**Product**
A bench shaker that mixes the liquid in four microplates at once by moving them on a small horizontal circle. No heating.

**Who needs it and why**
- Assay laboratories that now mix one or two plates at a time.
- Staff wear gloves, load plates with one hand and leave long runs unattended.

**What it must do**
- Speed 200 to 1500 rpm; circle 2 to 4 mm across; the same motion in every well.
- Stay in place on a smooth bench at full speed, with four plates, two or none.
- Run for a set time of up to 72 h, continuously, or for as long as a key is held. Speed and time are shown together.
- A plate goes in or out with 12 N at most, a key works with 5 N at most.

**What it must fit**
- Plates to ANSI/SLAS 1: footprint 127.76 x 85.48 mm, ±0.25 mm; 14.35 mm high; 65 g filled.
- Mains 100 to 240 V through a lead for an IEC 60320 C14 inlet.

**Limits**
- Length 370 mm, depth 230 mm, height 130 mm.
- Mass 6 kg with four filled plates, so that one person can move it.

**Environment and safety**
- Indoor bench, wiped with water or 70% ethanol.
- One spilled plate (about 25 ml) must not reach live parts. The parts that hold the plates can be rinsed at a sink.
- Electrical safety to IEC 61010-1.

**Volume and maker**
- 1,500 a year.
- The maker is a laboratory instrument builder, at home in sheet metal and machined parts.
- No injection moulds for pieces longer than about 200 mm. Assembly is by hand.

## Design

**What the brief turns into**

I take a 3 mm circle, the middle of the range, so the throw is 1.5 mm. At 1500 rpm (157 rad/s) the acceleration is 157² x 0.0015 = 37 m/s². A filled plate pulls with 0.065 x 37 = 2.4 N. Table and plates together come to about 1 kg, so they pull with 37 N, 25 times a second. A 6 kg machine on rubber with a friction of 0.5 holds only 29 N. Ballast is therefore no answer, and the table must be balanced.

**1. Four plates in a square**

A row at a pitch of 95.5 mm, which leaves 10 mm between plates for walls and fingers, is 385 mm long with its orbit: too long. A second tier needs about 38 mm more height for lifting plates out, which makes 149 mm. Two by two fits a 282.5 x 194 mm platform, with the controls on a sloping panel in front.

**2. A flat motor under the middle**

The motor stands upright and drives the table directly through an eccentric. It is 60 mm across and 24 mm long. One 60 mm long would lift everything by 36 mm, to 147 mm. A belt from a motor at the side would take the room of the power supply. Hall sensors give the speed signal down to 200 rpm.

**3. Four idler cranks keep the table from turning**

An eccentric alone lets the table spin. Belt-driven eccentrics at the corners would cure that with more shafts and pulleys. Four passive cranks of the same 1.5 mm throw do it without: each forms a parallelogram with the eccentric. They stand at x ±123.5 and 45 mm before and behind the motor axis, so they never all pass a dead point together.

- Each crank runs in two bearings 15 mm apart in its seat and one in the carrier, so it stays upright.
- The carrier is 6.35 mm aluminium 6061-T6, with all five bearing seats bored in one set-up.
- The price is an over-constrained table. Throws must agree within 0.025 mm, and the motor bracket has play so that the motor can find its centre. Whether the bearings' play takes up the rest must be worked out before release: their centres are toleranced to 0.05 mm in base and carrier, and from 20 to 45 °C the aluminium carrier outgrows the steel base by 123.5 x 25 x 0.0000116 = 0.036 mm at each crank.

**4. Springs hold the table down**

The table's centre of mass lies about 24 mm above the carrier's bearings. Tipping loads a crank by about 37 x 24 / (4 x 45) = 5 N, while the table's weight gives each only 2.5 N. It would lift and rattle. Two springs of 0.9 mm wire pull it down: 1.6 N/mm x 10.1 mm = 16 N each, and up to 20 N with the coils' initial tension. At rest each crank then carries (10 + 32) / 4 = 10.5 N; tipping takes off only 5 N, so its load never reverses.

**5. Balance in two planes**

One weight under the roof would lie about 17 mm below the table's centre of mass and leave a rocking couple of 37 x 0.017 = 0.6 N·m. So there are two steel half discs, 3.04 mm thick:

- above the carrier, opposite the throw, radius 56: 2/3 x 56³ x 3.04 x 0.00785 = 2,790, less 65 for its neck, 2,730 g·mm;
- under the eccentric, on the throw's side, radius 42: 1,110 g·mm.

The difference, 1,620, meets the table's 1,520 and the eccentric's own 90. The upper weight's screw heads pass 2.0 mm under the roof, which sets the housing's height of 60 mm.

**6. Nests that need one hand**

Latches need a second movement, and a rubber mat lets plates creep. Each ABS holder has a nest of 128.5 x 86.1 mm, 0.5 and 0.4 mm more than the largest plate. Two hairpin clips of 7 x 0.35 mm stainless spring steel 301 press the flange against the opposite wall. They bear on the flange because its outline is standardised. I estimate 5.3 N a clip. With a friction of 0.3 on both sides, 2 x 2 x 5.3 x 0.3 = 6.4 N resists sliding and lifting, against 2.4 N of inertia. The long sides are open to fingers.

**7. Keeping a spill out of the drive**

Four posts must pass through the roof while they orbit. A bellows would flex 25 times a second. Instead each hole has a rubber collar with a chimney 8 mm high, and each post a rubber cap whose skirt hangs 1.5 mm below the chimney's top. Nothing touches: the post keeps 3.5 mm from the bore, the cap's hub 2.0 mm. The platform is open under each clip, so the pockets drain onto the roof. Platform and holders come off as one tray by four screws.

**8. All mains on the base**

Inlet, switch and supply stand on the base plate, the supply under its own steel cover. The housing lifts off with only an earth lead and a low-voltage lead. An awning bent out of its rear wall sheds drips past the mains entry. Base, housing and carrier are earthed; the carrier's fine-stranded lead is tied on both sides of the orbit.

**9. Controls**

Two four-digit displays show speed and time; six keys lie under one polyester film that also seals the panel.

**Making it at 1,500 a year**

- Housing, rear panel, supply cover and bracket: laser-cut and bent steel. A moulded housing would exceed the mould limit. Bends need corner reliefs and holes kept clear of them. The housing's cut edges need a brushing step.
- Platform: a laser blank with its rim broken. Base plate and carrier: laser blanks, then milled. The base's four seat holes are bored in one set-up.
- Weights: flat laser blanks.
- Cranks, eccentric and seats: turned.
- Holders: injection moulded, 137.5 mm long against the limit of 200, with 0.5° draft and clip pockets cored from below.
- Clips: stamped and formed from strip.
- Feet, collars and caps: moulded NBR; the collars' undercut strips.
- Overlay: embossed warm and routed. Display filters: laser-cut.
- Preload springs: coiled from stainless wire. Boards: FR4, parts placed by machine.
- Bought: motor, supply, inlet, switch, displays, key switches, thirteen ball bearings, posts, fasteners.

**Assembly**

1. Press standoffs and studs into the base; fit motor, boards and the four crank units.
2. Fit the rear panel with inlet and switch, wire the mains, close the supply cover.
3. Build the carrier with bearings, eccentric, weights and posts.
4. Lower it onto cranks and shaft; tighten the crank screws, then the set screw; hook in the springs. Turn by hand and give the bracket's screws their last turn.
5. Fit collars, panel board and overlay to the housing; connect its leads, close it, add the feet.
6. Push on the caps and screw on the tray.

**Check against the brief**

- Plates to ANSI/SLAS 1: met, 0.4 mm spare at the largest.
- Speed 200 to 1500 rpm: to be tested; the motor is rated for 3000.
- Circle 2 to 4 mm: met, 3 mm. Same motion in every well: to be tested with cranks and bearing centres at their tolerance limits, cold and warm.
- Stays in place: to be tested. Without plates 0.26 x 37 = 10 N stays unbalanced, against about 23 N of friction. Two plates go in diagonally.
- Timer, continuous run and held key: to be tested; the firmware is still to be written. The display reaches 99 h 59 min. Speed and time shown together: to be tested with it; there is a display for each.
- Long unattended runs: not shown. 72 h at full speed are 6.5 million turns; fatigue of the carrier's earth lead and the springs' hooks, and the motor's heat, have to be worked out, then tried in an endurance run.
- Plate force 12 N: to be tested; estimate 8 N in, 7 N out.
- Key force 5 N: to be tested; estimate 3.5 N.
- Size: met, 335 x 209 x 111 mm, awning included.
- Mass: met, 5.0 kg.
- Mains 100 to 240 V and C14 inlet: met by the bought supply and inlet.
- Wiping with water and ethanol: to be tested on the ABS holders.
- Spill: to be tested. The machine sheds water but isn't watertight.
- Rinsing: met, four screws.
- IEC 61010-1: to be tested.

Weak spots:

- Friction alone holds the plates, which limits them to 6.4 / 37 = 170 g at full speed.
- Front and rear plates leave only 14 mm between their bodies for fingers. Whether gloved ones fit stays open; if they don't, the rows must move apart on a deeper platform.
- The table stops anywhere on its circle.
- The feet's necks press about 0.5 mm against the corner housing screws' heads; the rubber gives way.

design.py (build123d, millimetres) builds the pieces and their assembly, and ends with product, the parts list, where each made piece names the folder of its shop programs. Its other words: bodies: what moves as one, the first standing still; joins: how the copies of a body hold; joints: a tree, each at 0 in the pose drawn; after: joints that move first; holds_by: the pair that keeps a setting, or hand, or load; loose: taken away before the rest moves; stops: copies that meet at the end of a range; loops: pins that close a linkage; followers: pushed along until they touch; springs: their two ends; order: each copy with the way it comes from, and how far; show: about six seconds of the product at work; along: threaded on before the wire is fixed; prop: only held or worked on; bends: pressed aside as the other moves; in_place: wound, tied or threaded where it sits; yearly: how many are made in a year; spec: the ratings, loads, sizes and flows of such a product; harnesses: wires and cables with their ends, holds and runs, cut to length; tolerances: datums, sizes and fits that matter, by piece. Part 1 of 2:

FILE: design.py
"""Four-plate orbital microplate shaker: 3 mm orbit, 200 to 1500 rpm."""
from math import atan, cos, degrees, hypot, radians, sin, tan

from build123d import *


# Feet and base plate
FOOT_D, FOOT_H = 36, 14
FOOT_NECK, FOOT_PAD, FOOT_LIFT, FOOT_STUD = 18, 22, 0.5, 12  # the machine's weight flattens the cup until the pad lands
WASHER_D, WASHER_T = 9, 0.8
FOOT_X, FOOT_Y = 144, 75
BASE_L, BASE_W, BASE_T, BASE_R = 328, 186, 3.04, 3
DECK = FOOT_H + BASE_T
M3_CLEAR, M4_CLEAR, M3_SUNK = 3.4, 4.5, 6.8
M3_CLINCH = 4.2  # hole for self-clinching nuts and standoffs
EDGE_BREAK = 0.2  # on the cut edges of housing and platform that a hand meets
STANDOFF_H, SUPPLY_STANDOFF_H, PCB_T, PCB_HOLE = 8, 12, 1.6, 3.2

# Housing
CASE_L, CASE_W, CASE_H, SLOPE = 335, 192, 60, 18
CASE_T, CASE_BEND, SEAM, RELIEF = 1.21, 1.21, 0.2, 0.6
CASE_R = CASE_BEND + CASE_T
SETBACK = CASE_H * tan(radians(SLOPE))
ROOF = DECK + CASE_H
FLANGE = 15  # return flanges under front and rear
CASE_SCREW_X, CASE_SCREW_Y = 143, 87.5
REAR_Z, VENT, VENT_X, VENT_PITCH, VENTS = 31, (24, 3), -60, 8, 9
AWNING_Z, AWNING_L, AWNING_SLOPE = 46, 16, 10  # bent out of the rear wall, it carries drips past the mains entry

# Mains bay: rear panel and supply cover stand on the base
REAR_PANEL, REAR_PANEL_X, REAR_FOOT, REAR_SCREWS, REAR_PLAY = (78, 43), 79, 15, 40, 0.75
INLET_X, SWITCH_X, INLET_Z = 90, 56, 22
INLET_CUT, INLET_EARS, SWITCH_CUT = (27.5, 31.5), 40, (13, 19.3)
COVER_L, COVER_W, COVER_H, COVER_FOOT, COVER_HOLES = 149, 60, 40, (12, 46), (73, 32)

# Front panel: x across, s up the slope from the housing's lower edge
OVERLAY_L, OVERLAY_W, OVERLAY_T, OVERLAY_R, OVERLAY_S = 268, 53, 0.254, 5, 32.5  # 10 mil film
WINDOW, WINDOW_R, WINDOW_X, WINDOW_S = (50, 16.5), 2.5, 30, 33.5
ROUND_KEY_D, ROUND_KEY_X = 14, 89.5
ARROW_KEY, ARROW_S, ARROW_PITCH = (42, 11), 16, 25
# Paint and adhesive lift the pads 0.2 off the plungers, and the adhesive spares only the pads; neither is drawn
EMBOSS, KEY_HOLE, KEY_TRAVEL = 0.5, 7, 0.3
FILTER, FILTER_T, FILTER_PLAY = (54, 20), 1, 0.8  # laps behind the overlay and rests on its display
DISPLAY = (40.2, 16, 7)
PANEL_PCB, PANEL_PCB_S = (196, 42), 31.5

# Drive
THROW = 1.5
AXIS_Y = 10
MOTOR_D, MOTOR_L, MOTOR_PCD, PILOT_D, PILOT_HOLE = 60, 24, 45, 22, 22.3
SHAFT_D, SHAFT_L, SHAFT_FLAT = 8, 30, 3.5
BRACKET_W, BRACKET_H, BRACKET_T, BRACKET_BEND = 50, 27.5, 1.9, 1.9
BRACKET_SPAN, BRACKET_FOOT, BRACKET_HOLES = 68, 17, (34, 90)
MAIN_BEARING, IDLER_BEARING = (17, 26, 5), (6, 15, 5)  # 6803 and 696, clearance C3: bore, outside, width
TAIL_BEARING, SLEEVE_D, SLEEVE_H = (6, 13, 5), 8, 10  # 686: it floats in the seat, a sleeve below the 696, and keeps the crank upright
PRESS, MAIN_PRESS, SLIP = 0.01, 0.015, 0.01  # outer rings are pressed; inner rings slip on and are clamped
HUB_D, HUB_H, HUB_STEP_D, HUB_STEP_H, HUB_SCREWS = 31, 7, 19.5, 2, 24
SPACER_D, SPACER_H, CLAMP_GAP = 20, 3, 0.2  # the counterweight clamps the main inner ring through this spacer
TOP_SCREWS, TOP_THREAD, TOP_DRILL = (3.9, 4.3), 6, 7.5
WEIGHT_R, LOWER_WEIGHT_R, WEIGHT_T, WEIGHT_NECK = 56, 42, 3.04, (38, 12)
IDLER_Y = 45
SEAT_D, SEAT_H, SEAT_BORE, SEAT_RELIEF, SEAT_SCREWS = 31, 26, 12.5, 1, 22.8
SPIGOT_D, SPIGOT_H, SPIGOT_BORE = 14, 2.5, 8.5  # sets each seat in a reamed hole of the base
KEEPER_SCREWS = 21.2  # their heads, and the seats' washers, lap the idler bearings' outer rings
CRANK_D, CRANK_STEP_D, CRANK_STEP_H, JOURNAL_D, JOURNAL_L = 11.11, 7.6, 4, IDLER_BEARING[0] - SLIP, 4.6
CRANK_THREAD, CRANK_DRILL, TOMMY_HOLE = 7.5, 9.5, 4
SPRING_D, SPRING_WIRE, SPRING_COILS, SPRING_FREE = 7, 0.9, 16, 25  # two pull the carrier onto its idlers with 20 N each
ANCHOR_EYE, ANCHOR_THREAD = 4.5, 6
CARRIER_T, RAIL_W, BEAM_W, BOSS_D, CARRIER_R, MAIN_LIP = 6.35, 22, 24, 40, 8, 23.5
POST_X, POST_Y, POST_H, POST_AF, POST_STUD = 123.5, 62.5, 22, 7, 6
SUPPLY_AT, DRIVE_PCB_AT = (76, -14), (-77, 8)
SUPPLY, SUPPLY_HOLES = (50.8, 76.2), (44.45, 69.85)  # open frame, 2 x 3 inch
DRIVE_PCB, DRIVE_PCB_HOLES = (60, 84), (51, 75)
INLET_EARTH, BOND_EARTH, STRAP_EARTH, CASE_EARTH, STRAP_HOLE = (97, 40), (60, -74), (-153, 64), (115, 25), (-70, 7)
TOOTHED_T, LUG_T = 0.5, 0.8

# Platform, holders and clips
COLLAR_D, COLLAR_RIM, COLLAR_FALL = 36, 3.5, 0.7
COLLAR_H, COLLAR_BORE, COLLAR_SEAT, COLLAR_WALL, COLLAR_BEAD, COLLAR_SQUEEZE = 8, 18, 31, 2, 0.8, 0.4
CAP_D, CAP_H, CAP_WALL, CAP_HUB, CAP_FALL, CAP_GRIP = 34, 6, 1.5, 11, 1.5, 0.3
PLATFORM_L, PLATFORM_W, PLATFORM_T, PLATFORM_R, PLATFORM_Z = 282.5, 194, 1.9, 5, 89.5
NEST_L, NEST_W = 128.5, 86.1  # ANSI/SLAS 1 nest
WALL, FLOOR, HOLDER_H, HOLDER_R, RETURN, DRAFT = 4.5, 2.5, 20, 3.5, 10.5, 0.5
NEST_R, ROOT_R = 1.5, FLOOR / 2  # the walls are rounded into each other and into the floor
LEDGE_W, LEDGE_TAPER = 11, 70  # a ledge along each open side carries the plate above those rounds
HOLDER_X, HOLDER_Y, HOLDER_SCREWS = 70.5, 47.75, 115
CLIP_W, CLIP_T, CLIP_BEND, CLIP_PITCH = 7, 0.35, 1.4, 47
CLIP_BULGE, CLIP_RAMP, CLIP_TAPER = 1.1, 24, 7  # so that the longest plate's flange passes
CLIP_LEAN, CLIP_APEX_Z, CLIP_KNEE, CLIP_TAIL, CLIP_TAIL_H = 3.5, 22.8, 0.7, 25, 1.4
CLIP_GRIP, CLIP_PRELOAD = 0.6, 6  # the crest is drawn into the flange, and a free hairpin is 6 degrees more open: 5.3 N after 1.8
CLIP_FOOT, CLIP_PLAY, PEG_X, PEG_D, PEG_HEAD = 11, 0.1, 5.5, 2.4, (3.6, 0.7)
POCKET_DEPTH, POCKET_H, POCKET_R = 3.5, 18.4, 0.5
DRAIN, DRAIN_X, ACCESS_D = (8, 13), 4.5, 10  # the platform is open under each clip, and the holder over each platform screw
LOW_HEAD, HOLDER_SEAT, HOLDER_STANDOFF_H = (7, 0.8), 1.5, 3  # the seat stands above the standoff, so the screw clamps it at 0.2 N m
PLATE, PLATE_BODY, PLATE_FLANGE, WELL_PITCH = (127.76, 85.48, 14.35), (124, 81.7), 2.41, 9  # ANSI/SLAS 1 to 4

# Levels and places that follow from the sizes
CARRIER_Z = PLATFORM_Z - POST_H - CARRIER_T
CRANK_L = CARRIER_Z - DECK - SEAT_H
TAIL_DROP = SLEEVE_H + TAIL_BEARING[2]
TAIL_JOURNAL_L, TAIL_BORE_H = JOURNAL_L + TAIL_DROP, IDLER_BEARING[2] + TAIL_DROP + SEAT_RELIEF
SPRING_SPAN = CARRIER_Z - DECK - 2 * ANCHOR_EYE
SPRING_L = hypot(SPRING_SPAN, THROW)
HUB_Z = CARRIER_Z - HUB_STEP_H - HUB_H
ECCENTRIC_H = HUB_H + HUB_STEP_H + MAIN_BEARING[2] + SPACER_H - CLAMP_GAP
WEIGHT_Z = CARRIER_Z + MAIN_BEARING[2] + SPACER_H
MOTOR_Z = DECK + BRACKET_H - BRACKET_T
PCB_Z, SUPPLY_Z = FOOT_H + STANDOFF_H, FOOT_H + SUPPLY_STANDOFF_H
TABLE = PLATFORM_Z + PLATFORM_T
LEDGE_Z, OPENING = FLOOR + ROOT_R, NEST_L + 2 * (WALL - RETURN)
ORBIT_Y = AXIS_Y + THROW
NOTCH_W = REAR_PANEL[0] + 2 * REAR_PLAY
AWNING_W = NOTCH_W - 2 * CASE_T
COVER_REAR = BASE_W / 2 - CASE_T - REAR_PLAY - AXIS_Y  # from the middle of its feet


def corners(x, y):
    return [(i * x, j * y) for j in (-1, 1) for i in (-1, 1)]


def around(centre, pattern):
    return [(centre[0] + x, centre[1] + y) for x, y in corners(pattern[0] / 2, pattern[1] / 2)]


FEET = corners(FOOT_X, FOOT_Y)
CASE_SCREWS = [(i * CASE_SCREW_X, j * CASE_SCREW_Y) for j in (-1, 1) for i in (-1, 0, 1)]
POSTS, IDLERS = corners(POST_X, POST_Y), corners(POST_X, IDLER_Y)
KEEPERS = [(x, y + i * KEEPER_SCREWS / 2) for x, y in IDLERS for i in (-1, 1)]
SEATS = [(x, AXIS_Y + y) for x, y in IDLERS]
SEAT_HOLES = [(x + i * SEAT_SCREWS / 2, y) for x, y in SEATS for i in (-1, 1)]
ANCHORS = [(i * POST_X, 0) for i in (-1, 1)]
BRACKET_FEET = around((0, AXIS_Y), BRACKET_HOLES)
MOTOR_HOLES = corners(*[MOTOR_PCD / 2 * cos(radians(45))] * 2)
HUB_HOLES, TOP_HOLES = ([(i * x, y) for i in (-1, 1)] for x, y in ((HUB_SCREWS / 2, 0), TOP_SCREWS))
REAR_HOLES = [(i * REAR_SCREWS / 2, 5 - REAR_FOOT) for i in (-1, 1)]
BAY_SCREWS = [*[(REAR_PANEL_X + x, BASE_W / 2 + y) for x, y in REAR_HOLES], *around((SUPPLY_AT[0], AXIS_Y), COVER_HOLES)]
SUPPLY_STANDOFFS, DRIVE_STANDOFFS = around(SUPPLY_AT, SUPPLY_HOLES), around(DRIVE_PCB_AT, DRIVE_PCB_HOLES)
BASE_M3, BASE_M4 = SEAT_HOLES + BRACKET_FEET + BAY_SCREWS, FEET + [(x, AXIS_Y + y) for x, y in ANCHORS]
BASE_STANDOFFS, BASE_STUDS = SUPPLY_STANDOFFS + DRIVE_STANDOFFS, [BOND_EARTH, STRAP_EARTH, INLET_EARTH]
TIE_MOUNTS = [(35, -62), (-35, -62), (-85, -62), (-140, 32), (72, 42)]
WINDOWS = [(i * WINDOW_X, WINDOW_S) for i in (-1, 1)]
ROUND_KEYS = [(i * ROUND_KEY_X, WINDOW_S) for i in (-1, 1)]
ARROW_KEYS = [(x, ARROW_S) for x, _ in WINDOWS]
KEYS = [ROUND_KEYS[0], *[(x + i * ARROW_PITCH / 2, s) for x, s in ARROW_KEYS for i in (-1, 1)], ROUND_KEYS[1]]
PANEL_STANDOFFS = [(-82, 47), (-60, 16), (0, 16), (60, 16), (82, 47)]
PANEL = Plane((0, -CASE_W / 2, 0), x_dir=(1, 0, 0), z_dir=(0, -cos(radians(SLOPE)), sin(radians(SLOPE))))
REAR = Plane((0, CASE_W / 2, REAR_Z), x_dir=(1, 0, 0), z_dir=(0, 1, 0))
ENTRY = Plane((0, BASE_W / 2, INLET_Z), x_dir=(1, 0, 0), z_dir=(0, 1, 0))
NESTS = [Pos(x, y) * Rot(0, 0, 180 * (x > 0)) for x, y in corners(HOLDER_X, HOLDER_Y)]  # clips outboard
NEST_SCREWS = [(i * HOLDER_SCREWS / 2, 0) for i in (-1, 1)]
NEST_ACCESS = [(HOLDER_X - POST_X, i * (POST_Y - HOLDER_Y)) for i in (-1, 1)]
NEST_CLIPS = [(-NEST_L / 2, i * CLIP_PITCH / 2) for i in (-1, 1)]
STUD_IN_FOOT = Pos(0, 0, DECK - FOOT_STUD) * Rot(180, 0, 0)  # its tip is flush with the top of the base
UP, DOWN = (Align.CENTER, Align.CENTER, Align.MIN), (Align.CENTER, Align.CENTER, Align.MAX)


def case_profile():
    """The housing seen from the side: y and z."""
    with BuildSketch() as profile:
        Polygon((-CASE_W / 2, 0), (CASE_W / 2, 0), (CASE_W / 2, CASE_H), (SETBACK - CASE_W / 2, CASE_H), align=None)
        fillet(profile.vertices(), CASE_R)
    return profile.sketch


ROOF_FRONT = SETBACK - CASE_W / 2 + CASE_R * tan(radians(90 - SLOPE) / 2)  # where the flat of the roof ends
ROOF_REAR, ROOF_SIDE = CASE_W / 2 - CASE_R, CASE_L / 2 - CASE_R


def side_wall():
    """A side wall closes the profile; the ground welds that fill its seams and the corners' notches aren't drawn"""
    with BuildSketch() as wall:
        add(case_profile())
        offset(amount=-CASE_T - SEAM)
        Rectangle(CASE_W - 2 * (FLANGE + SEAM), CASE_R, align=(Align.CENTER, Align.MIN))
        split(bisect_by=Plane.XZ.offset(CASE_R + RELIEF - CASE_H))
        with Locations((ROOF_FRONT + RELIEF, CASE_H - CASE_R)):
            Rectangle(ROOF_REAR - ROOF_FRONT - 2 * RELIEF, CASE_R, align=(Align.MIN, Align.MAX))
    return wall.sketch


def roof_holes():
    with BuildSketch() as holes:
        with Locations((0, AXIS_Y)), Locations(POSTS):
            Circle(COLLAR_SEAT / 2)
    return holes.sketch


def panel_holes():
    with BuildSketch() as holes:
        with Locations(WINDOWS):
            RectangleRounded(FILTER[0] + FILTER_PLAY, FILTER[1] + FILTER_PLAY, WINDOW_R)
        with Locations(KEYS):
            Circle(KEY_HOLE / 2)
        with Locations(PANEL_STANDOFFS):
            Circle(M3_CLINCH / 2)
        with Locations(CASE_EARTH):
            Circle(2)
    return holes.sketch


def rear_holes():
    with BuildSketch() as holes:
        with Locations((VENT_X, 0)), GridLocations(VENT_PITCH, 0, VENTS, 1):
            SlotOverall(*VENT, rotation=90)
    return holes.sketch


def make_housing():
    profile, wall, roof, panel, rear = case_profile(), side_wall(), roof_holes(), panel_holes(), rear_holes()
    with BuildPart() as housing:
        with BuildSketch(Plane.YZ):
            add(profile)
            offset(amount=-CASE_T, mode=Mode.SUBTRACT)
            Rectangle(CASE_W - 2 * FLANGE, 2 * CASE_R, mode=Mode.SUBTRACT)
        extrude(amount=CASE_L / 2, both=True)
        # Reliefs where two bends meet leave a notch in each top corner
        knee = CASE_H / cos(radians(SLOPE)) - CASE_R * tan(radians(90 - SLOPE) / 2) - RELIEF
        with Locations(PANEL), Locations((0, knee, 1)), GridLocations(CASE_L, 0, 2, 1):
            Box(2 * CASE_R, 4 * CASE_R, 4 * CASE_R, align=(Align.CENTER, Align.MIN, Align.MAX), mode=Mode.SUBTRACT)
        with Locations((0, ROOF_FRONT, CASE_H - CASE_R - RELIEF)), GridLocations(CASE_L, 0, 2, 1):
            Box(2 * CASE_R, CASE_W, 2 * CASE_R, align=(Align.CENTER, Align.MIN, Align.MIN), mode=Mode.SUBTRACT)
        with BuildSketch(Plane.XZ.offset(-ROOF_FRONT - RELIEF)):
            with Locations((0, CASE_H)):
                RectangleRounded(CASE_L, CASE_H, CASE_R, align=(Align.CENTER, Align.MAX))
            offset(amount=-CASE_T, mode=Mode.SUBTRACT)
            split(bisect_by=Plane.XZ.offset(CASE_R - CASE_H), keep=Keep.BOTTOM)
        extrude(amount=ROOF_FRONT - ROOF_REAR + 2 * RELIEF)
        with BuildSketch(Plane.YZ.offset(-CASE_L / 2), Plane.YZ.offset(CASE_L / 2 - CASE_T)):
            add(wall)
        extrude(amount=CASE_T, dir=(1, 0, 0))
        for face, holes in ((Plane.XY.offset(CASE_H), roof), (PANEL, panel), (REAR, rear)):
            with BuildSketch(face):
                add(holes)
            extrude(amount=-CASE_T, mode=Mode.SUBTRACT)
        with Locations(CASE_SCREWS):
            Cylinder(M4_CLEAR / 2, CASE_T, align=UP, mode=Mode.SUBTRACT)
        # The housing comes down over the rear panel
        with Locations((REAR_PANEL_X, CASE_W / 2)):
            Box(NOTCH_W, 2 * FLANGE, AWNING_Z + RELIEF, align=UP, mode=Mode.SUBTRACT)
        with BuildSketch(Plane.YZ.offset(REAR_PANEL_X)):
            with BuildLine():
                root = Line((CASE_W / 2 - CASE_T / 2, AWNING_Z + RELIEF), (CASE_W / 2 - CASE_T / 2, AWNING_Z))
                bend = JernArc(root @ 1, (0, -1), CASE_BEND + CASE_T / 2, 90 - AWNING_SLOPE)
                PolarLine(bend @ 1, AWNING_L, -AWNING_SLOPE)
            trace(line_width=CASE_T)
        extrude(amount=AWNING_W / 2, both=True)
        # The cut edges round both ends, and of vents, notch and awning at the rear, are broken
        edges = housing.edges().filter_by_position(Axis.Z, -1, AWNING_Z)
        ends, rear = edges.group_by(Axis.X), edges.filter_by_position(Axis.Y, CASE_W / 2 - 0.1, CASE_W)
        skirts, lip = edges.filter_by(Axis.Y).sort_by(SortBy.LENGTH)[-4:], rear.filter_by(Axis.X).sort_by(Axis.Y)[-2:]
        chamfer({*ends[0], *ends[-1], *skirts, *rear.filter_by(Axis.X, reverse=True), *lip}, EDGE_BREAK)
    return housing.part


def entry_holes():
    with BuildSketch() as holes:
        with Locations((INLET_X - REAR_PANEL_X, 0)):
            RectangleRounded(*INLET_CUT, 2)
            with GridLocations(INLET_EARS, 0, 2, 1):
                Circle(M3_CLINCH / 2)
        with Locations((SWITCH_X - REAR_PANEL_X, 0)):
            Rectangle(*SWITCH_CUT)
    return holes.sketch


def make_rear_panel():
    """Carries inlet and switch, so that all mains wiring stays on the base."""
    holes, half = entry_holes(), CASE_T / 2
    with BuildPart() as panel:
        with BuildSketch(Plane.YZ):
            with BuildLine():
                FilletPolyline((-REAR_FOOT, half), (-half, half), (-half, REAR_PANEL[1]), radius=CASE_BEND + half)
            trace(line_width=CASE_T)
        extrude(amount=REAR_PANEL[0] / 2, both=True)
        with Locations(REAR_HOLES):
            Hole(M3_CLEAR / 2)
        with BuildSketch(Plane(ENTRY.location * Pos(0, 0, -BASE_W / 2))):
            add(holes)
        extrude(amount=-CASE_T, mode=Mode.SUBTRACT)
    return panel.part


def make_supply_cover():
    """Roofs the supply and the mains wires, and walls them off from the rotor; air passes under its sides."""
    leg, toe, low, high = (COVER_W - CASE_T) / 2, COVER_W / 2 + COVER_FOOT[0], CASE_T / 2, COVER_H - CASE_T / 2
    with BuildPart() as cover:
        with BuildSketch(Plane.XZ.offset(-COVER_REAR)):
            with BuildLine():
                FilletPolyline((-toe, low), (-leg, low), (-leg, high), (leg, high), (leg, low), (toe, low), radius=CASE_BEND + CASE_T / 2)
            trace(line_width=CASE_T)
        extrude(amount=COVER_L, dir=(0, -1, 0))
        with GridLocations(0, COVER_L + COVER_FOOT[1], 1, 2):
            Box(2 * toe, COVER_L, CASE_R + RELIEF, align=UP, mode=Mode.SUBTRACT)
        with GridLocations(*COVER_HOLES, 2, 2):
            Hole(M3_CLEAR / 2)
    return cover.part


def base_blank():
    with BuildSketch() as blank:
        RectangleRounded(BASE_L, BASE_W, BASE_R)
        with Locations(CASE_SCREWS):
            Circle(M4_CLEAR / 2, mode=Mode.SUBTRACT)
    return blank.sketch


def make_base_plate():
    blank = base_blank()
    with BuildPart() as base:
        extrude(blank, BASE_T)
        with Locations(SEATS):
            Hole(SPIGOT_D / 2)
        with Locations(BASE_STUDS + BASE_M4):
            Hole(2)
        with Locations(BASE_M3):
            Hole(1.5)
        with Locations(BASE_STANDOFFS):
            Hole(M3_CLINCH / 2)
    return base.part


def make_foot():
    """A blind suction cup, moulded solid round its stud."""
    rim, neck, pad, stud = FOOT_D / 2, FOOT_NECK / 2, FOOT_PAD / 2, STUD_IN_FOOT * make_foot_stud()
    with BuildPart() as foot:
        with BuildSketch(Plane.XZ):
            with BuildLine():
                Polyline((pad + 1, 3), (pad, FOOT_LIFT), (0, FOOT_LIFT), (0, FOOT_H), (neck, FOOT_H), (neck, 7.5))
                RadiusArc((neck, 7.5), (rim, 1), rim)
                Polyline((rim, 1), (rim, 0), (rim - 1.5, 0))
                RadiusArc((rim - 1.5, 0), (pad + 1, 3), -rim)
            make_face()
        revolve()
        add(stud, mode=Mode.SUBTRACT)
    return foot.part


def make_collar():
    """A grommet that is squeezed into the roof by a fifth of its wall; its chimney stands up inside the drip cap."""
    seat, bead, bore = COLLAR_SEAT / 2 + COLLAR_SQUEEZE, COLLAR_SEAT / 2 + COLLAR_BEAD, COLLAR_BORE / 2
    room, under, chimney = seat - COLLAR_WALL, -CASE_T - COLLAR_WALL, bore + COLLAR_WALL
    with BuildPart() as collar:
        with BuildSketch(Plane.XZ) as section:
            Polygon((seat, 0), (COLLAR_D / 2, 0), (COLLAR_D / 2, COLLAR_RIM), (chimney, COLLAR_RIM + COLLAR_FALL), (chimney, COLLAR_H),
                    (bore, COLLAR_H), (bore, COLLAR_WALL), (room, COLLAR_WALL), (room, under), (bead - 1.1, under),
                    (bead, -CASE_T - 0.5), (bead, -CASE_T), (seat, -CASE_T), align=None)
            fillet(section.vertices().group_by(Axis.X)[-1].sort_by(Axis.Y)[-1], 1)
        revolve()
    return collar.part


def make_drip_cap():
    """Grips a post under the platform and orbits over the collar's chimney: what runs down the post is led onto the roof."""
    rim, hub, eave = CAP_D / 2, CAP_HUB / 2, CAP_H - CAP_FALL
    with BuildPart() as cap:
        with BuildSketch(Plane.XZ):
            Polygon((0, 1), (hub, 1), (hub, CAP_H - CAP_WALL), (rim - CAP_WALL, eave - CAP_WALL), (rim - CAP_WALL, 0), (rim, 0),
                    (rim, eave), (hub, CAP_H), (0, CAP_H), align=None)
        revolve()
        with BuildSketch():
            RegularPolygon((POST_AF - CAP_GRIP) / 2, 6, major_radius=False)
        extrude(amount=CAP_H, mode=Mode.SUBTRACT)
    return cap.part


def overlay_blank():
    with BuildSketch() as blank:
        with Locations((0, OVERLAY_S)):
            RectangleRounded(OVERLAY_L, OVERLAY_W, OVERLAY_R)
        with Locations(WINDOWS):
            RectangleRounded(*WINDOW, WINDOW_R, mode=Mode.SUBTRACT)
    return blank.sketch


def key_pads():
    """The six keys, as four embossed pads that stand on z = 0."""
    with BuildPart() as pads:
        with BuildSketch():
            with Locations(ROUND_KEYS):
                Circle(ROUND_KEY_D / 2)
            with Locations(ARROW_KEYS):
                SlotOverall(*ARROW_KEY)
        extrude(amount=EMBOSS, taper=45)
    return pads.part


def make_overlay():
    blank, pads = overlay_blank(), key_pads()
    with BuildPart() as overlay:
        extrude(blank, OVERLAY_T)
        with Locations((0, 0, OVERLAY_T)):
            add(pads)
        add(pads, mode=Mode.SUBTRACT)
    return overlay.part


def make_display_filter():
    with BuildPart() as pane:
        with BuildSketch():
            RectangleRounded(*FILTER, WINDOW_R)
        extrude(amount=FILTER_T)
    return pane.part


def make_motor_bracket():
    """Its feet have 1.5 of play on their M3 screws: the motor is set to the carrier."""
    leg, toe, low, high = BRACKET_SPAN / 2, BRACKET_SPAN / 2 + BRACKET_FOOT, BRACKET_T / 2, BRACKET_H - BRACKET_T / 2
    with BuildPart() as bracket:
        with BuildSketch(Plane.YZ):
            with BuildLine():
                FilletPolyline((-toe, low), (-leg, low), (-leg, high), (leg, high), (leg, low), (toe, low), radius=BRACKET_BEND + BRACKET_T / 2)
            trace(line_width=BRACKET_T)
        extrude(amount=BRACKET_W / 2, both=True)
        Hole(PILOT_HOLE / 2)
        with Locations(*MOTOR_HOLES, *around((0, 0), BRACKET_HOLES)):
            Hole(M4_CLEAR / 2)
    return bracket.part


def make_eccentric():
    """Turned about its journal; the motor shaft's bore lies one throw off that axis."""
    with BuildPart() as eccentric:
        Cylinder(HUB_D / 2, HUB_H, align=UP)
        Cylinder(HUB_STEP_D / 2, HUB_H + HUB_STEP_H, align=UP)
        Cylinder((MAIN_BEARING[0] - SLIP) / 2, ECCENTRIC_H, align=UP)
        rims = eccentric.edges().filter_by(GeomType.CIRCLE)
        chamfer([rims.sort_by(Axis.Z)[-1], *rims.group_by(SortBy.RADIUS)[-1]], 0.4)
        with Locations((0, -THROW)):
            Hole(SHAFT_D / 2)
        with Locations(HUB_HOLES):
            Hole(1.5)
        with Locations((0, 0, ECCENTRIC_H)), Locations(TOP_HOLES):
            CounterBoreHole(1.25, 1.5, TOP_THREAD, TOP_DRILL)
        with Locations((0, 0, HUB_H / 2)):
            Cylinder(2, HUB_D, rotation=(90, 0, 0), align=UP, mode=Mode.SUBTRACT)
    return eccentric.part


def weight_blank(radius, side):
    """Half a disc on that side of the motor shaft."""
    with BuildSketch() as blank:
        Circle(radius)
        split(bisect_by=Plane.XZ, keep=Keep.TOP if side < 0 else Keep.BOTTOM)
        with Locations((0, -side * WEIGHT_NECK[1] / 2)):
            Rectangle(*WEIGHT_NECK)
        fillet(blank.vertices().filter_by_position(Axis.Y, -WEIGHT_NECK[1], WEIGHT_NECK[1]), 3)
        Circle(SHAFT_D / 2 + 0.15, mode=Mode.SUBTRACT)
    return blank.sketch


def half_disc(radius, side, screws):
    blank = weight_blank(radius, side)
    with BuildPart() as weight:
        extrude(blank, WEIGHT_T, dir=(0, 0, 1))
        with Locations((0, THROW)), Locations(screws):
            Hole(M3_CLEAR / 2)
    return weight.part


def make_counterweight():
    """Above the carrier, opposite the throw: it outweighs the loaded table by what the lower weight takes back."""
    return half_disc(WEIGHT_R, -1, TOP_HOLES)


def make_lower_weight():
    """Under the hub, on the throw's side: the second plane, which cancels the rocking couple."""
    return half_disc(LOWER_WEIGHT_R, 1, HUB_HOLES)


def make_idler_crank():
    """Shoulder to shoulder from z = 0; the upper journal lies one throw off the lower."""
    with BuildPart() as crank:
        with Locations((0, 0, CRANK_STEP_H)):
            Cylinder(CRANK_D / 2, CRANK_L - 2 * CRANK_STEP_H, align=UP)
        for end, length in ((Plane((0, 0, 0), z_dir=(0, 0, -1)), TAIL_JOURNAL_L), (Plane((0, THROW, CRANK_L)), JOURNAL_L)):
            with Locations(end):
                Cylinder(CRANK_STEP_D / 2, CRANK_STEP_H, align=DOWN)
                Cylinder(JOURNAL_D / 2, length, align=UP)
            chamfer(crank.edges().sort_by(Axis(end.origin, end.z_dir))[-1], 0.3)
            with BuildSketch(Plane(end.origin + end.z_dir * length, x_dir=(1, 0, 0), z_dir=end.z_dir.cross(Vector(-1, 0, 0)))):
                Polygon((0, 0), (0, -CRANK_DRILL - 1), (1.65, -CRANK_DRILL), (1.65, -CRANK_THREAD), (2, -CRANK_THREAD), (2, 0), align=None)
            revolve(axis=Axis(end.origin, end.z_dir), mode=Mode.SUBTRACT)
        with Locations((0, 0, CRANK_L / 2)):  # a pin through here holds the crank while its screws are tightened
            Cylinder(TOMMY_HOLE / 2, 2 * CRANK_D, rotation=(0, 90, 0), mode=Mode.SUBTRACT)
    return crank.part


def make_idler_seat():
    _, outside, width = IDLER_BEARING
    with BuildPart() as seat:
        Cylinder(SEAT_D / 2, SEAT_H, align=UP)
        Cylinder((SPIGOT_D - SLIP) / 2, SPIGOT_H, align=DOWN)
        chamfer(seat.edges().sort_by(Axis.Z)[0], 0.4)
        with Locations((0, 0, SEAT_H)):
            CounterBoreHole(SPIGOT_BORE / 2, (TAIL_BEARING[1] + SLIP) / 2, TAIL_BORE_H)
            Hole((outside - PRESS) / 2, width)
        chamfer(seat.faces().filter_by(Plane.XY).sort_by(Axis.Z)[-2].inner_wires().edges(), 0.2)
        chamfer(seat.faces().sort_by(Axis.Z)[-1].edges(), 0.3)
        with GridLocations(SEAT_SCREWS, 0, 2, 1):
            Hole(M3_CLEAR / 2)
    return seat.part


def make_spring():
    return make_ring(SPRING_D - 2 * SPRING_WIRE, SPRING_D, SPRING_L)


def carrier_blank():
    with BuildSketch() as blank:
        Rectangle(2 * POST_X, BEAM_W)
        Circle(BOSS_D / 2)
        with GridLocations(2 * POST_X, 0, 2, 1):
            SlotCenterToCenter(2 * POST_Y, RAIL_W, rotation=90)
        fillet(blank.vertices().filter_by_position(Axis.Y, -BEAM_W, BEAM_W), CARRIER_R)
    return blank.sketch


def make_carrier():
    """The bearings go in from below, against a lip that bears on their outer rings."""
    blank = carrier_blank()
    with BuildPart() as carrier:
        extrude(blank, CARRIER_T)
        with Locations(Plane.XY.reverse()):
            CounterBoreHole(MAIN_LIP / 2, (MAIN_BEARING[1] - MAIN_PRESS) / 2, MAIN_BEARING[2])
            with Locations(IDLERS):
                CounterBoreHole(SEAT_BORE / 2, (IDLER_BEARING[1] - PRESS) / 2, IDLER_BEARING[2])
        mouths = carrier.faces().sort_by(Axis.Z)[0].inner_wires().edges()
        chamfer(mouths, 0.3)
        with Locations(*POSTS, *KEEPERS, *ANCHORS, STRAP_HOLE):
            Hole(2)
    return carrier.part


def platform_blank():
    with BuildSketch() as blank:
        RectangleRounded(PLATFORM_L, PLATFORM_W, PLATFORM_R)
        with Locations(NESTS):
            with Locations(NEST_ACCESS):  # four take the posts' screws, four drain
                Circle(M4_CLEAR / 2 + 0.15, mode=Mode.SUBTRACT)
            with Locations(NEST_SCREWS):
                Circle(M3_CLINCH / 2, mode=Mode.SUBTRACT)
            with Locations(NEST_CLIPS), Locations((DRAIN_X, 0)):
                RectangleRounded(*DRAIN, 3, mode=Mode.SUBTRACT)
    return blank.sketch


def make_platform():
    blank = platform_blank()
    with BuildPart() as platform:
        extrude(blank, PLATFORM_T)
        chamfer([edge for face in platform.faces().filter_by(Plane.XY) for edge in face.outer_wire().edges()], EDGE_BREAK)
    return platform.part


def holder_underside():
    """What is cored from below: the clips' pockets, and room for their feet"""
    with BuildPart() as cores:
        for x, y in NEST_CLIPS:
            with BuildSketch(Plane((x - POCKET_DEPTH, y, 0))):
                RectangleRounded(POCKET_DEPTH + 2.5, CLIP_W + 3.4, POCKET_R, align=(Align.MIN, Align.CENTER))
            with BuildSketch(Plane((x - POCKET_DEPTH + 0.2, y, POCKET_H))):
                RectangleRounded(POCKET_DEPTH + 0.5, CLIP_W + 1.4, POCKET_R, align=(Align.MIN, Align.CENTER))
            loft()
        with Locations(NEST_CLIPS):
            Box(CLIP_FOOT + 0.5, CLIP_W + 0.6, CLIP_T, align=(Align.MIN, Align.CENTER, Align.MIN))
    return cores.part


def make_plate_holder(staked=True):
    pockets = holder_underside()
    head = PEG_HEAD if staked else (PEG_D, PEG_HEAD[1] * (PEG_HEAD[0] / PEG_D) ** 2)
    with BuildPart() as holder:
        with BuildSketch():
            RectangleRounded(NEST_L + 2 * WALL, NEST_W + 2 * WALL, HOLDER_R)
        extrude(amount=HOLDER_H, taper=DRAFT)
        with BuildSketch(Plane.XY.offset(FLOOR)):
            RectangleRounded(NEST_L, NEST_W, NEST_R)
        extrude(amount=HOLDER_H, taper=-DRAFT, mode=Mode.SUBTRACT)
        fillet(holder.edges().filter_by_position(Axis.Z, FLOOR - 0.1, FLOOR + 0.1), ROOT_R)
        with BuildSketch(Plane.XY.offset(FLOOR)):
            with GridLocations(0, NEST_W - WALL, 1, 2):
                Rectangle(OPENING - 1, LEDGE_W)
        extrude(amount=ROOT_R, taper=LEDGE_TAPER)
        with BuildSketch():  # the long sides are open to fingers
            with GridLocations(0, NEST_W + 2 * WALL, 1, 2):
                Rectangle(OPENING, 2 * WALL + 1)
        extrude(amount=HOLDER_H + 1, taper=-DRAFT, mode=Mode.SUBTRACT)
        fillet(holder.edges().group_by(Axis.Z)[-1], 0.8)
        add(pockets, mode=Mode.SUBTRACT)
        with Locations(NEST_ACCESS):
            Hole(ACCESS_D / 2)
        with Locations(NEST_CLIPS), Locations((PEG_X, 0)):  # a peg is heat-staked over each clip's foot
            Cylinder(PEG_D / 2, CLIP_T, align=UP)
            Cylinder(head[0] / 2, head[1], align=DOWN)
        with Locations((0, 0, FLOOR)), Locations(NEST_SCREWS):
            CounterBoreHole(M3_CLINCH / 2 + 0.3, LOW_HEAD[0] / 2 + 0.5, FLOOR - HOLDER_SEAT)
    return holder.part


def clip_path():
    """The strip's middle line, x from the wall: foot, back leg, hairpin, ramp, taper, and the leg whose crest presses on the plate's flange."""
    lean, ramp, taper, tail = (tan(radians(angle)) for angle in (CLIP_LEAN, CLIP_RAMP, CLIP_TAPER, CLIP_TAIL))
    heel = CLIP_PLAY + CLIP_T / 2 - POCKET_DEPTH
    apex = heel + (CLIP_APEX_Z - CLIP_T / 2) * lean
    bulge_z = CLIP_APEX_Z - (CLIP_BULGE - apex) / ramp
    crest, crest_z = NEST_L - PLATE[0] + CLIP_GRIP - CLIP_T / 2, LEDGE_Z + PLATE_FLANGE / 2
    return [(CLIP_FOOT, CLIP_T / 2), (heel, CLIP_T / 2), (apex, CLIP_APEX_Z), (CLIP_BULGE, bulge_z),
            (CLIP_KNEE, bulge_z - (CLIP_BULGE - CLIP_KNEE) / taper), (crest, crest_z), (crest - CLIP_TAIL_H * tail, crest_z - CLIP_TAIL_H)]


def make_leaf_clip():
    with BuildPart() as clip:
        with BuildSketch(Plane.XZ):
            with BuildLine():
                FilletPolyline(clip_path(), radius=CLIP_BEND + CLIP_T / 2)
            trace(line_width=CLIP_T)
        extrude(amount=CLIP_W / 2, both=True)
        with Locations((PEG_X, 0)):
            Hole(PEG_D / 2 + CLIP_PLAY)
    return clip.part


def bare_board(size, centre, holes):
    with BuildPart() as board:
        with BuildSketch():
            with Locations(centre):
                RectangleRounded(*size, 2)
            with Locations(holes):
                Circle(PCB_HOLE / 2, mode=Mode.SUBTRACT)
        extrude(amount=PCB_T)
    return board.part


def make_panel_board():
    return bare_board(PANEL_PCB, (0, PANEL_PCB_S), PANEL_STANDOFFS)


def make_drive_board():
    return bare_board(DRIVE_PCB, (0, 0), around((0, 0), DRIVE_PCB_HOLES))


# Bought parts
def make_microplate():
    with BuildPart() as plate:
        with BuildSketch():
            RectangleRounded(*PLATE[:2], 3.18)
        extrude(amount=PLATE_FLANGE)
        with BuildSketch():
            RectangleRounded(*PLATE_BODY, 2)
        extrude(amount=PLATE[2])
        Box(PLATE_BODY[0] - 2.2, PLATE_BODY[1] - 2.2, PLATE[2] - 1, align=UP, mode=Mode.SUBTRACT)
        with Locations((0, 0, PLATE[2])), GridLocations(WELL_PITCH, WELL_PITCH, 12, 8):
            Cylinder(4.1, 11.9, align=DOWN)
            Cylinder(3.4, 10.9, align=DOWN, mode=Mode.SUBTRACT)
    return plate.part


def make_motor():
    with BuildPart() as motor:
        Cylinder(MOTOR_D / 2, MOTOR_L, align=DOWN)
        Cylinder(PILOT_D / 2, 1.5, align=UP)
        with Locations((0, 0, 1.5)):
            Hole(SHAFT_D / 2 + 0.02, MOTOR_L - 1)
        with Locations(MOTOR_HOLES):
            Hole(2, 7)
    return motor.part


def make_motor_shaft():
    with BuildPart() as shaft:
        with Locations((0, 0, SHAFT_L)):
            Cylinder(SHAFT_D / 2 - 0.005, SHAFT_L + MOTOR_L - 2.5, align=DOWN)
            chamfer(shaft.edges().sort_by(Axis.Z)[-1], 0.4)
            with Locations((0, -SHAFT_FLAT)):
                Box(SHAFT_D, SHAFT_D, SHAFT_L - 7, align=(Align.CENTER, Align.MAX, Align.MAX), mode=Mode.SUBTRACT)
    return shaft.part


SUPPLY_PLUGS, SUPPLY_PLUG_H, VH_PITCH = {"mains": (31, 3), "low": (-31, 4)}, 9.4, 3.96  # y and pins of its two sockets


def make_supply():
    with BuildPart() as supply:
        Box(*SUPPLY, PCB_T, align=UP)
        with Locations(around((0, 0), SUPPLY_HOLES)):
            Hole(PCB_HOLE / 2)
        with Locations((0, 0, PCB_T)):
            Box(SUPPLY[0] - 4, 46, 21, align=UP)  # transformer, capacitors and heat sinks
            for y, pins in SUPPLY_PLUGS.values():
                with Locations((0, y)):
                    Box(pins * VH_PITCH, 8.5, SUPPLY_PLUG_H, align=UP)
    return supply.part


INLET_DEPTH, INLET_TABS = 17, {"L": (-7, 6), "N": (7, 6), "E": (0, -9)}


def make_inlet():
    """IEC 60320 C14 with a fuse drawer"""
    with BuildPart() as inlet:
        with BuildSketch():
            RectangleRounded(INLET_CUT[0] + 3, INLET_CUT[1] + 3, 3)
            SlotCenterToCenter(INLET_EARS, 10)
        extrude(amount=3)
        with BuildSketch():
            RectangleRounded(INLET_CUT[0] - 0.5, INLET_CUT[1] - 0.5, 2)
        extrude(amount=-INLET_DEPTH)
        with BuildSketch(Plane((0, -5, 3))) as mouth:
            Rectangle(24.5, 16.5)
            chamfer(mouth.vertices().group_by(Axis.Y)[0], 4.5)
        extrude(amount=-17, mode=Mode.SUBTRACT)
        with Locations((-7, -3, -14), (7, -3, -14), (0, -7, -14)):
            Box(2, 4, 12, align=UP)
        with Locations((0, -7, -2)):
            Box(2, 4, 3, align=UP)
        with Locations((0, 10, 3)):
            Box(23, 8, 0.8, align=UP)
        with Locations([(*tab, -INLET_DEPTH) for tab in INLET_TABS.values()]):
            Box(4.8, 0.8, 7, align=DOWN)
        with Locations((0, 0, 3)), GridLocations(INLET_EARS, 0, 2, 1):
            CounterSinkHole(M3_CLEAR / 2, M3_SUNK / 2, counter_sink_angle=90)
    return inlet.part


SWITCH_DEPTH, SWITCH_TABS, ROCK = 11, {"in": (0, 3.5), "out": (0, -3.5)}, 24
# A sprung plunger in the rocker's stem slides along the greased contact blade and tips it over its fulcrum; z = 0 at the pivot
ROCKER_ARM, ROCKER_HEEL, STEM_W, STEM_L, STEM_POCKET, STEM_SEAT = 7, 1, 4.8, 6, 3.1, 2.2
SWITCH_WELL, FULCRUM, EAR, EAR_PITCH, BLADE, BLADE_TILT = (12, 7, 9.8), 8.2, 0.8, 4.4, (11, 5, 0.5), 12
PLUNGER_R, PLUNGER_L, PLUNGER_TRAVEL = 1.5, 5, 1
TOGGLE_D, TOGGLE_WIRE, TOGGLE_COILS, TOGGLE_FREE = 2.8, 0.4, 7, 7.7
ROCKER_STOP = ROCKER_HEEL * cos(radians(ROCK / 2)) + ROCKER_ARM * sin(radians(ROCK / 2))
PLUNGER_TIP = (FULCRUM * cos(radians(BLADE_TILT)) - BLADE[2] - PLUNGER_R) / cos(radians(ROCK / 2 + BLADE_TILT)) + PLUNGER_R
PLUNGER_Z = PLUNGER_L - PLUNGER_TIP


def make_mains_switch():
    """The case, whose ledges stop the rocker, is drawn in one with its two terminals"""
    floor = SWITCH_WELL[2]
    with BuildPart() as switch:
        Box(21, 15, 2, align=UP)
        Box(19, 12.7, SWITCH_DEPTH, align=DOWN)
        with BuildSketch(Plane.XZ):  # snap ears
            Polygon((-10.1, -CASE_T), (-9.5, -6), (9.5, -6), (10.1, -CASE_T), align=None)
        extrude(amount=3, both=True)
        with Locations((0, 0, 2)):
            Box(17, 10.4, 2 + ROCKER_STOP, align=DOWN, mode=Mode.SUBTRACT)
        Box(*SWITCH_WELL, align=DOWN, mode=Mode.SUBTRACT)
        Cylinder(1.05, 12, rotation=(90, 0, 0), mode=Mode.SUBTRACT)
        with BuildSketch(Plane.XZ):  # one terminal ends in the fulcrum
            Polygon((-EAR, -floor), (EAR, -floor), (0, -FULCRUM), align=None)
        extrude(amount=BLADE[1] / 2, both=True)
        with Locations((0, 0, -floor)):
            with GridLocations(0, EAR_PITCH, 1, 2):  # its ears stand in the blade's notches
                Box(EAR, EAR, floor - FULCRUM + EAR, align=UP)
            with GridLocations(SWITCH_WELL[0] - 2, 0, 2, 1):  # the blade's rest, and the other terminal's contact
                Box(2, 3, floor - FULCRUM - BLADE[0] / 2 * sin(radians(BLADE_TILT)), align=UP)
        with Locations([(y, x, -SWITCH_DEPTH) for x, y in SWITCH_TABS.values()]):
            Box(0.8, 4.8, 7, align=DOWN)
    return switch.part


def make_rocker():
    with BuildPart() as rocker:
        with BuildSketch(Plane.XZ):
            Polygon((-ROCKER_ARM, -ROCKER_HEEL), (ROCKER_ARM, -ROCKER_HEEL), (ROCKER_ARM, 4), (0, 3.2), (-ROCKER_ARM, 4), align=None)
        extrude(amount=5, both=True)
        Cylinder(1, 11.8, rotation=(90, 0, 0))
        Box(STEM_W, STEM_W, STEM_L, align=DOWN)
        with Locations((0, 0, STEM_SEAT)):
            Box(STEM_POCKET, STEM_POCKET, STEM_SEAT + STEM_L, align=DOWN, mode=Mode.SUBTRACT)
    return rocker.part


def make_switch_plunger():
    with BuildPart() as plunger:
        with BuildSketch(Plane.XZ):
            with Locations((0, PLUNGER_R - PLUNGER_L)):
                Circle(PLUNGER_R)
                Rectangle(2 * PLUNGER_R, PLUNGER_L - PLUNGER_R, align=(Align.CENTER, Align.MIN))
        extrude(amount=PLUNGER_R, both=True)
    return plunger.part


def make_switch_spring():
    return make_ring(TOGGLE_D - 2 * TOGGLE_WIRE, TOGGLE_D, STEM_SEAT - PLUNGER_Z)


def make_contact_blade():
    with BuildPart() as blade:
        Box(*BLADE, align=UP)
        with GridLocations(0, EAR_PITCH + 1, 1, 2):
            Box(1.1, 2, BLADE[2], align=UP, mode=Mode.SUBTRACT)
    return blade.part


def make_display():
    """Four digits of seven segments."""
    with BuildPart() as display:
        Box(*DISPLAY, align=UP)
        with BuildSketch(Plane.XY.offset(DISPLAY[2])):
            with GridLocations(10.16, 0, 4, 1):
                with GridLocations(0, 5.2, 1, 3):
                    Rectangle(4, 1)
                with GridLocations(5.4, 5.2, 2, 2):
                    Rectangle(1, 4)
            with GridLocations(0, 4, 1, 2):
                Rectangle(1, 1)
        extrude(amount=-0.5, mode=Mode.SUBTRACT)
    return display.part


def make_key_switch():
    with BuildPart() as switch:
        Box(6, 6, 3.5, align=UP)
        with Locations((0, 0, 3.5)):
            Hole(1.8, 2.5)
    return switch.part

def make_key_plunger():
    with BuildPart() as plunger:
        with Locations((0, 0, 1 + KEY_TRAVEL)):
            Cylinder(1.75, STANDOFF_H + EMBOSS - 1 - KEY_TRAVEL, align=UP)
    return plunger.part


def make_tie_mount():
    with BuildPart() as mount:
        Box(12.5, 12.5, 1, align=UP)
        Box(6, 4, 4, align=UP)
        with Locations((0, 0, 1)):
            Box(3.6, 4, 1.8, align=UP, mode=Mode.SUBTRACT)
    return mount.part


def make_post():
    with BuildPart() as post:
        with BuildSketch():
            RegularPolygon(POST_AF / 2, 6, major_radius=False)
        extrude(amount=POST_H)
        Cylinder(2, POST_STUD, align=DOWN)
        with Locations((0, 0, POST_H)):
            Hole(2, 8)
    return post.part


def make_screw(d, length, head_d, head_h, rim, top_d):
    with BuildPart() as screw:
        with BuildSketch(Plane.XZ):
            with BuildLine():
                Polyline((top_d / 2, head_h), (0, head_h), (0, -length), (d / 2, -length), (d / 2, 0), (head_d / 2, 0), (head_d / 2, rim))
                RadiusArc((head_d / 2, rim), (top_d / 2, head_h), -head_d / 2)
            make_face()
        revolve()
    return screw.part


def make_countersunk_screw():
    with BuildPart() as screw:
        Cylinder(1.5, 6, align=DOWN)
        Cone(1.5, 3.36, 1.86, align=DOWN)
    return screw.part


def make_set_screw():
    with BuildPart() as screw:
        Cylinder(2, 10, align=DOWN)
    return screw.part


def make_ring(bore, outside, height, shank=0):
    with BuildPart() as ring:
        Cylinder(outside / 2, height, align=UP)
        if shank:
            Cylinder(shank / 2, 0.9, align=DOWN)
        if bore:
            Hole(bore / 2)
    return ring.part


def make_nut(corners=6, insert=0):
    with BuildPart() as nut:
        with BuildSketch():
            RegularPolygon(3.5, corners, major_radius=False, rotation=45 * (corners == 4))
        extrude(amount=3.2)
        if insert:
            Cylinder(3.3, 3.2 + insert, align=UP)
        Hole(2)
    return nut.part


def make_foot_stud():
    with BuildPart() as screw:
        with BuildSketch():
            RegularPolygon(3.5, 6, major_radius=False)
        extrude(amount=2.8)
        Cylinder(2, FOOT_STUD, align=DOWN)
    return screw.part


def make_spring_anchor():
    with BuildPart() as anchor:
        with BuildSketch():
            RegularPolygon(3, 6, major_radius=False)
        extrude(amount=2)
        Cylinder(2, ANCHOR_THREAD, align=DOWN)
        Cylinder(2, ANCHOR_EYE + 2, align=UP)
        with Locations((0, 0, ANCHOR_EYE)):
            Cylinder(1, 4, rotation=(90, 0, 0), mode=Mode.SUBTRACT)
    return anchor.part


def make_bearing_rings(bore, outside, width):
    ring = (outside - bore) / 6
    inner = make_ring(bore, bore + 2 * ring - 0.1, width)
    with BuildPart() as outer:
        add(make_ring(bore + 2 * ring, outside, width))
        with Locations((0, 0, 0), (0, 0, width)):
            Cylinder(outside / 2 - ring, 0.6, mode=Mode.SUBTRACT)
    return inner, outer.part


if __name__ == "__main__":
    pan4 = make_screw(4, 8, 8, 3.1, 1.3, 4.9)
    pan3, low_screw = make_screw(3, 6, 5.6, 2.4, 1, 3.2), make_screw(3, 4, *LOW_HEAD, 0.5, 5.7)
    button, mid_button = (make_screw(4, length, 7.6, 2.2, 0.33, 3.1) for length in (6, 8))
    weight_screw, seat_screw = (make_screw(3, length, 5.7, 1.65, 0.25, 2.4) for length in (8, 30))
    washer, toothed = make_ring(3.2, WASHER_D, WASHER_T), make_ring(4.3, 8, TOOTHED_T)
    sunk, lock_nut, weld_nut, stud = make_countersunk_screw(), make_nut(insert=1.8), make_nut(corners=4), make_ring(0, 4, 12)
    low_standoff, standoff, tall_standoff = (make_ring(3, M3_CLINCH, height) for height in (HOLDER_STANDOFF_H, STANDOFF_H, SUPPLY_STANDOFF_H))
    clinch3, foot_stud, anchor, spring = make_ring(3, 6.3, 1.5, M3_CLINCH), make_foot_stud(), make_spring_anchor(), make_spring()
    main_inner, main_outer = make_bearing_rings(*MAIN_BEARING)
    idler_inner, idler_outer = make_bearing_rings(*IDLER_BEARING)
    tail_inner, tail_outer = make_bearing_rings(*TAIL_BEARING)
    sleeve = make_ring(TAIL_BEARING[0] + 0.1, SLEEVE_D, SLEEVE_H)
    foot, collar, cap, seat, crank, post = make_foot(), make_collar(), make_drip_cap(), make_idler_seat(), make_idler_crank(), make_post()
    holder, clip, plate, mount = make_plate_holder(), make_leaf_clip(), make_microplate(), make_tie_mount()
    pane, display, key, plunger = make_display_filter(), make_display(), make_key_switch(), make_key_plunger()

    flip = Rot(180, 0, 0)
    axis, orbit = Pos(0, AXIS_Y), Pos(0, ORBIT_Y)
    panel, rear = Pos(0, 0, DECK) * PANEL.location, Pos(0, 0, DECK) * ENTRY.location
    nests = [Pos(0, ORBIT_Y, TABLE) * nest for nest in NESTS]
    ears = [rear * Pos(INLET_X + i * INLET_EARS / 2, 0) for i in (-1, 1)]
    earths = [(panel * Pos(CASE_EARTH) * flip, CASE_T), *[(Pos(*p, FOOT_H), BASE_T) for p in BASE_STUDS]]
    switch, lean = rear * Pos(SWITCH_X, 0) * Rot(0, 0, 90), Rot(-degrees(atan(THROW / SPRING_SPAN)), 0, 0)
    rocker = switch * Rot(0, ROCK / 2, 0)
    strap = orbit * Pos(*STRAP_HOLE, CARRIER_Z) * flip
    bearings = [axis * Pos(*p, DECK + SEAT_H - IDLER_BEARING[2]) for p in IDLERS] + [orbit * Pos(*p, CARRIER_Z) for p in IDLERS]
    tails = [place * Pos(0, 0, -TAIL_DROP) for place in bearings[:4]]

    assembly = Compound(children=[
        Pos(0, 0, FOOT_H) * make_base_plate(),  # Base plate-1
        Pos(0, 0, DECK) * make_housing(),  # Housing-1
        *[Pos(p) * foot for p in FEET],  # Foot
        *[Pos(p) * STUD_IN_FOOT * foot_stud for p in FEET],  # Foot stud, thread lock
        *[Pos(*p, FOOT_H) * flip * pan4 for p in CASE_SCREWS],  # Housing screw, thread lock
        *[Pos(*p, DECK + CASE_T) * weld_nut for p in CASE_SCREWS],  # Housing nut
        *[axis * Pos(*p, ROOF) * collar for p in POSTS],  # Splash collar
        panel * make_overlay(),  # Overlay-1
        *[panel * Pos(*p, -FILTER_T) * pane for p in WINDOWS],  # Display filter
        panel * Pos(0, 0, -STANDOFF_H - PCB_T) * make_panel_board(),  # Panel board-1
        *[panel * Pos(*p, -STANDOFF_H) * display for p in WINDOWS],  # LED display
        *[panel * Pos(*p, -STANDOFF_H) * key for p in KEYS],  # Key switch
        *[panel * Pos(*p, -STANDOFF_H) * plunger for p in KEYS],  # Key plunger
        *[panel * Pos(p) * flip * standoff for p in PANEL_STANDOFFS],  # Standoff
        *[Pos(*p, FOOT_H) * standoff for p in DRIVE_STANDOFFS],  # Standoff
        *[Pos(*p, FOOT_H) * tall_standoff for p in SUPPLY_STANDOFFS],  # Supply standoff
        *[panel * Pos(*p, -STANDOFF_H - PCB_T) * flip * pan3 for p in PANEL_STANDOFFS],  # Board screw, thread lock
        *[Pos(*p, PCB_Z + PCB_T) * pan3 for p in DRIVE_STANDOFFS],  # Board screw, thread lock
        *[Pos(*p, SUPPLY_Z + PCB_T) * pan3 for p in SUPPLY_STANDOFFS],  # Board screw, thread lock
        Pos(*SUPPLY_AT, SUPPLY_Z) * make_supply(),  # Power supply-1
        Pos(*DRIVE_PCB_AT, PCB_Z) * make_drive_board(),  # Drive board-1
        *[Pos(*p, DECK) * mount for p in TIE_MOUNTS],  # Tie mount
        Pos(REAR_PANEL_X, BASE_W / 2, DECK) * make_rear_panel(),  # Rear panel-1
        Pos(SUPPLY_AT[0], AXIS_Y, DECK) * make_supply_cover(),  # Supply cover-1
        *[Pos(*p, DECK + CASE_T) * pan3 for p in BAY_SCREWS],  # Bay screw, thread lock
        rear * Pos(INLET_X, 0) * make_inlet(),  # Fused inlet-1
        *[ear * Pos(0, 0, 3) * sunk for ear in ears],  # Inlet screw, nylon patch
        *[ear * Pos(0, 0, -CASE_T) * flip * clinch3 for ear in ears],  # Inlet nut
        switch * make_mains_switch(),  # Mains switch-1
        rocker * make_rocker(),  # Switch rocker-1
        rocker * Pos(0, 0, PLUNGER_Z) * make_switch_spring(),  # Switch spring-1
        rocker * Pos(0, 0, PLUNGER_Z) * make_switch_plunger(),  # Switch plunger-1
        switch * Pos(0, 0, -FULCRUM) * Rot(0, -BLADE_TILT, 0) * make_contact_blade(),  # Contact blade-1
        *[place * stud for place, _ in earths],  # Earth stud
        *[place * Pos(0, 0, sheet) * toothed for place, sheet in earths],  # Toothed washer
        *[place * Pos(0, 0, sheet + TOOTHED_T + LUG_T) * lock_nut for place, sheet in earths],  # Earth nut
        strap * toothed,  # Toothed washer-5
        strap * Pos(0, 0, TOOTHED_T + LUG_T) * mid_button,  # Earth screw, thread lock-1
        axis * Pos(0, 0, DECK) * make_motor_bracket(),  # Motor bracket-1
        *[Pos(*p, DECK + BRACKET_T) * washer for p in BRACKET_FEET],  # Large washer
        *[Pos(*p, DECK + BRACKET_T + WASHER_T) * pan3 for p in BRACKET_FEET],  # Bracket screw, thread lock
        axis * Pos(0, 0, MOTOR_Z) * make_motor(),  # Motor-1
        axis * Pos(0, 0, MOTOR_Z) * make_motor_shaft(),  # Motor shaft-1
        *[axis * Pos(*p, DECK + BRACKET_H) * mid_button for p in MOTOR_HOLES],  # Motor screw, thread lock
        orbit * Pos(0, 0, HUB_Z) * make_eccentric(),  # Eccentric-1
        axis * Pos(0, -SHAFT_FLAT, HUB_Z + HUB_H / 2) * Rot(90, 0, 0) * Pos(0, 0, 10) * make_set_screw(),  # Set screw, thread lock-1
        axis * Pos(0, 0, WEIGHT_Z) * make_counterweight(),  # Counterweight-1
        axis * Pos(0, 0, HUB_Z - WEIGHT_T) * make_lower_weight(),  # Lower weight-1
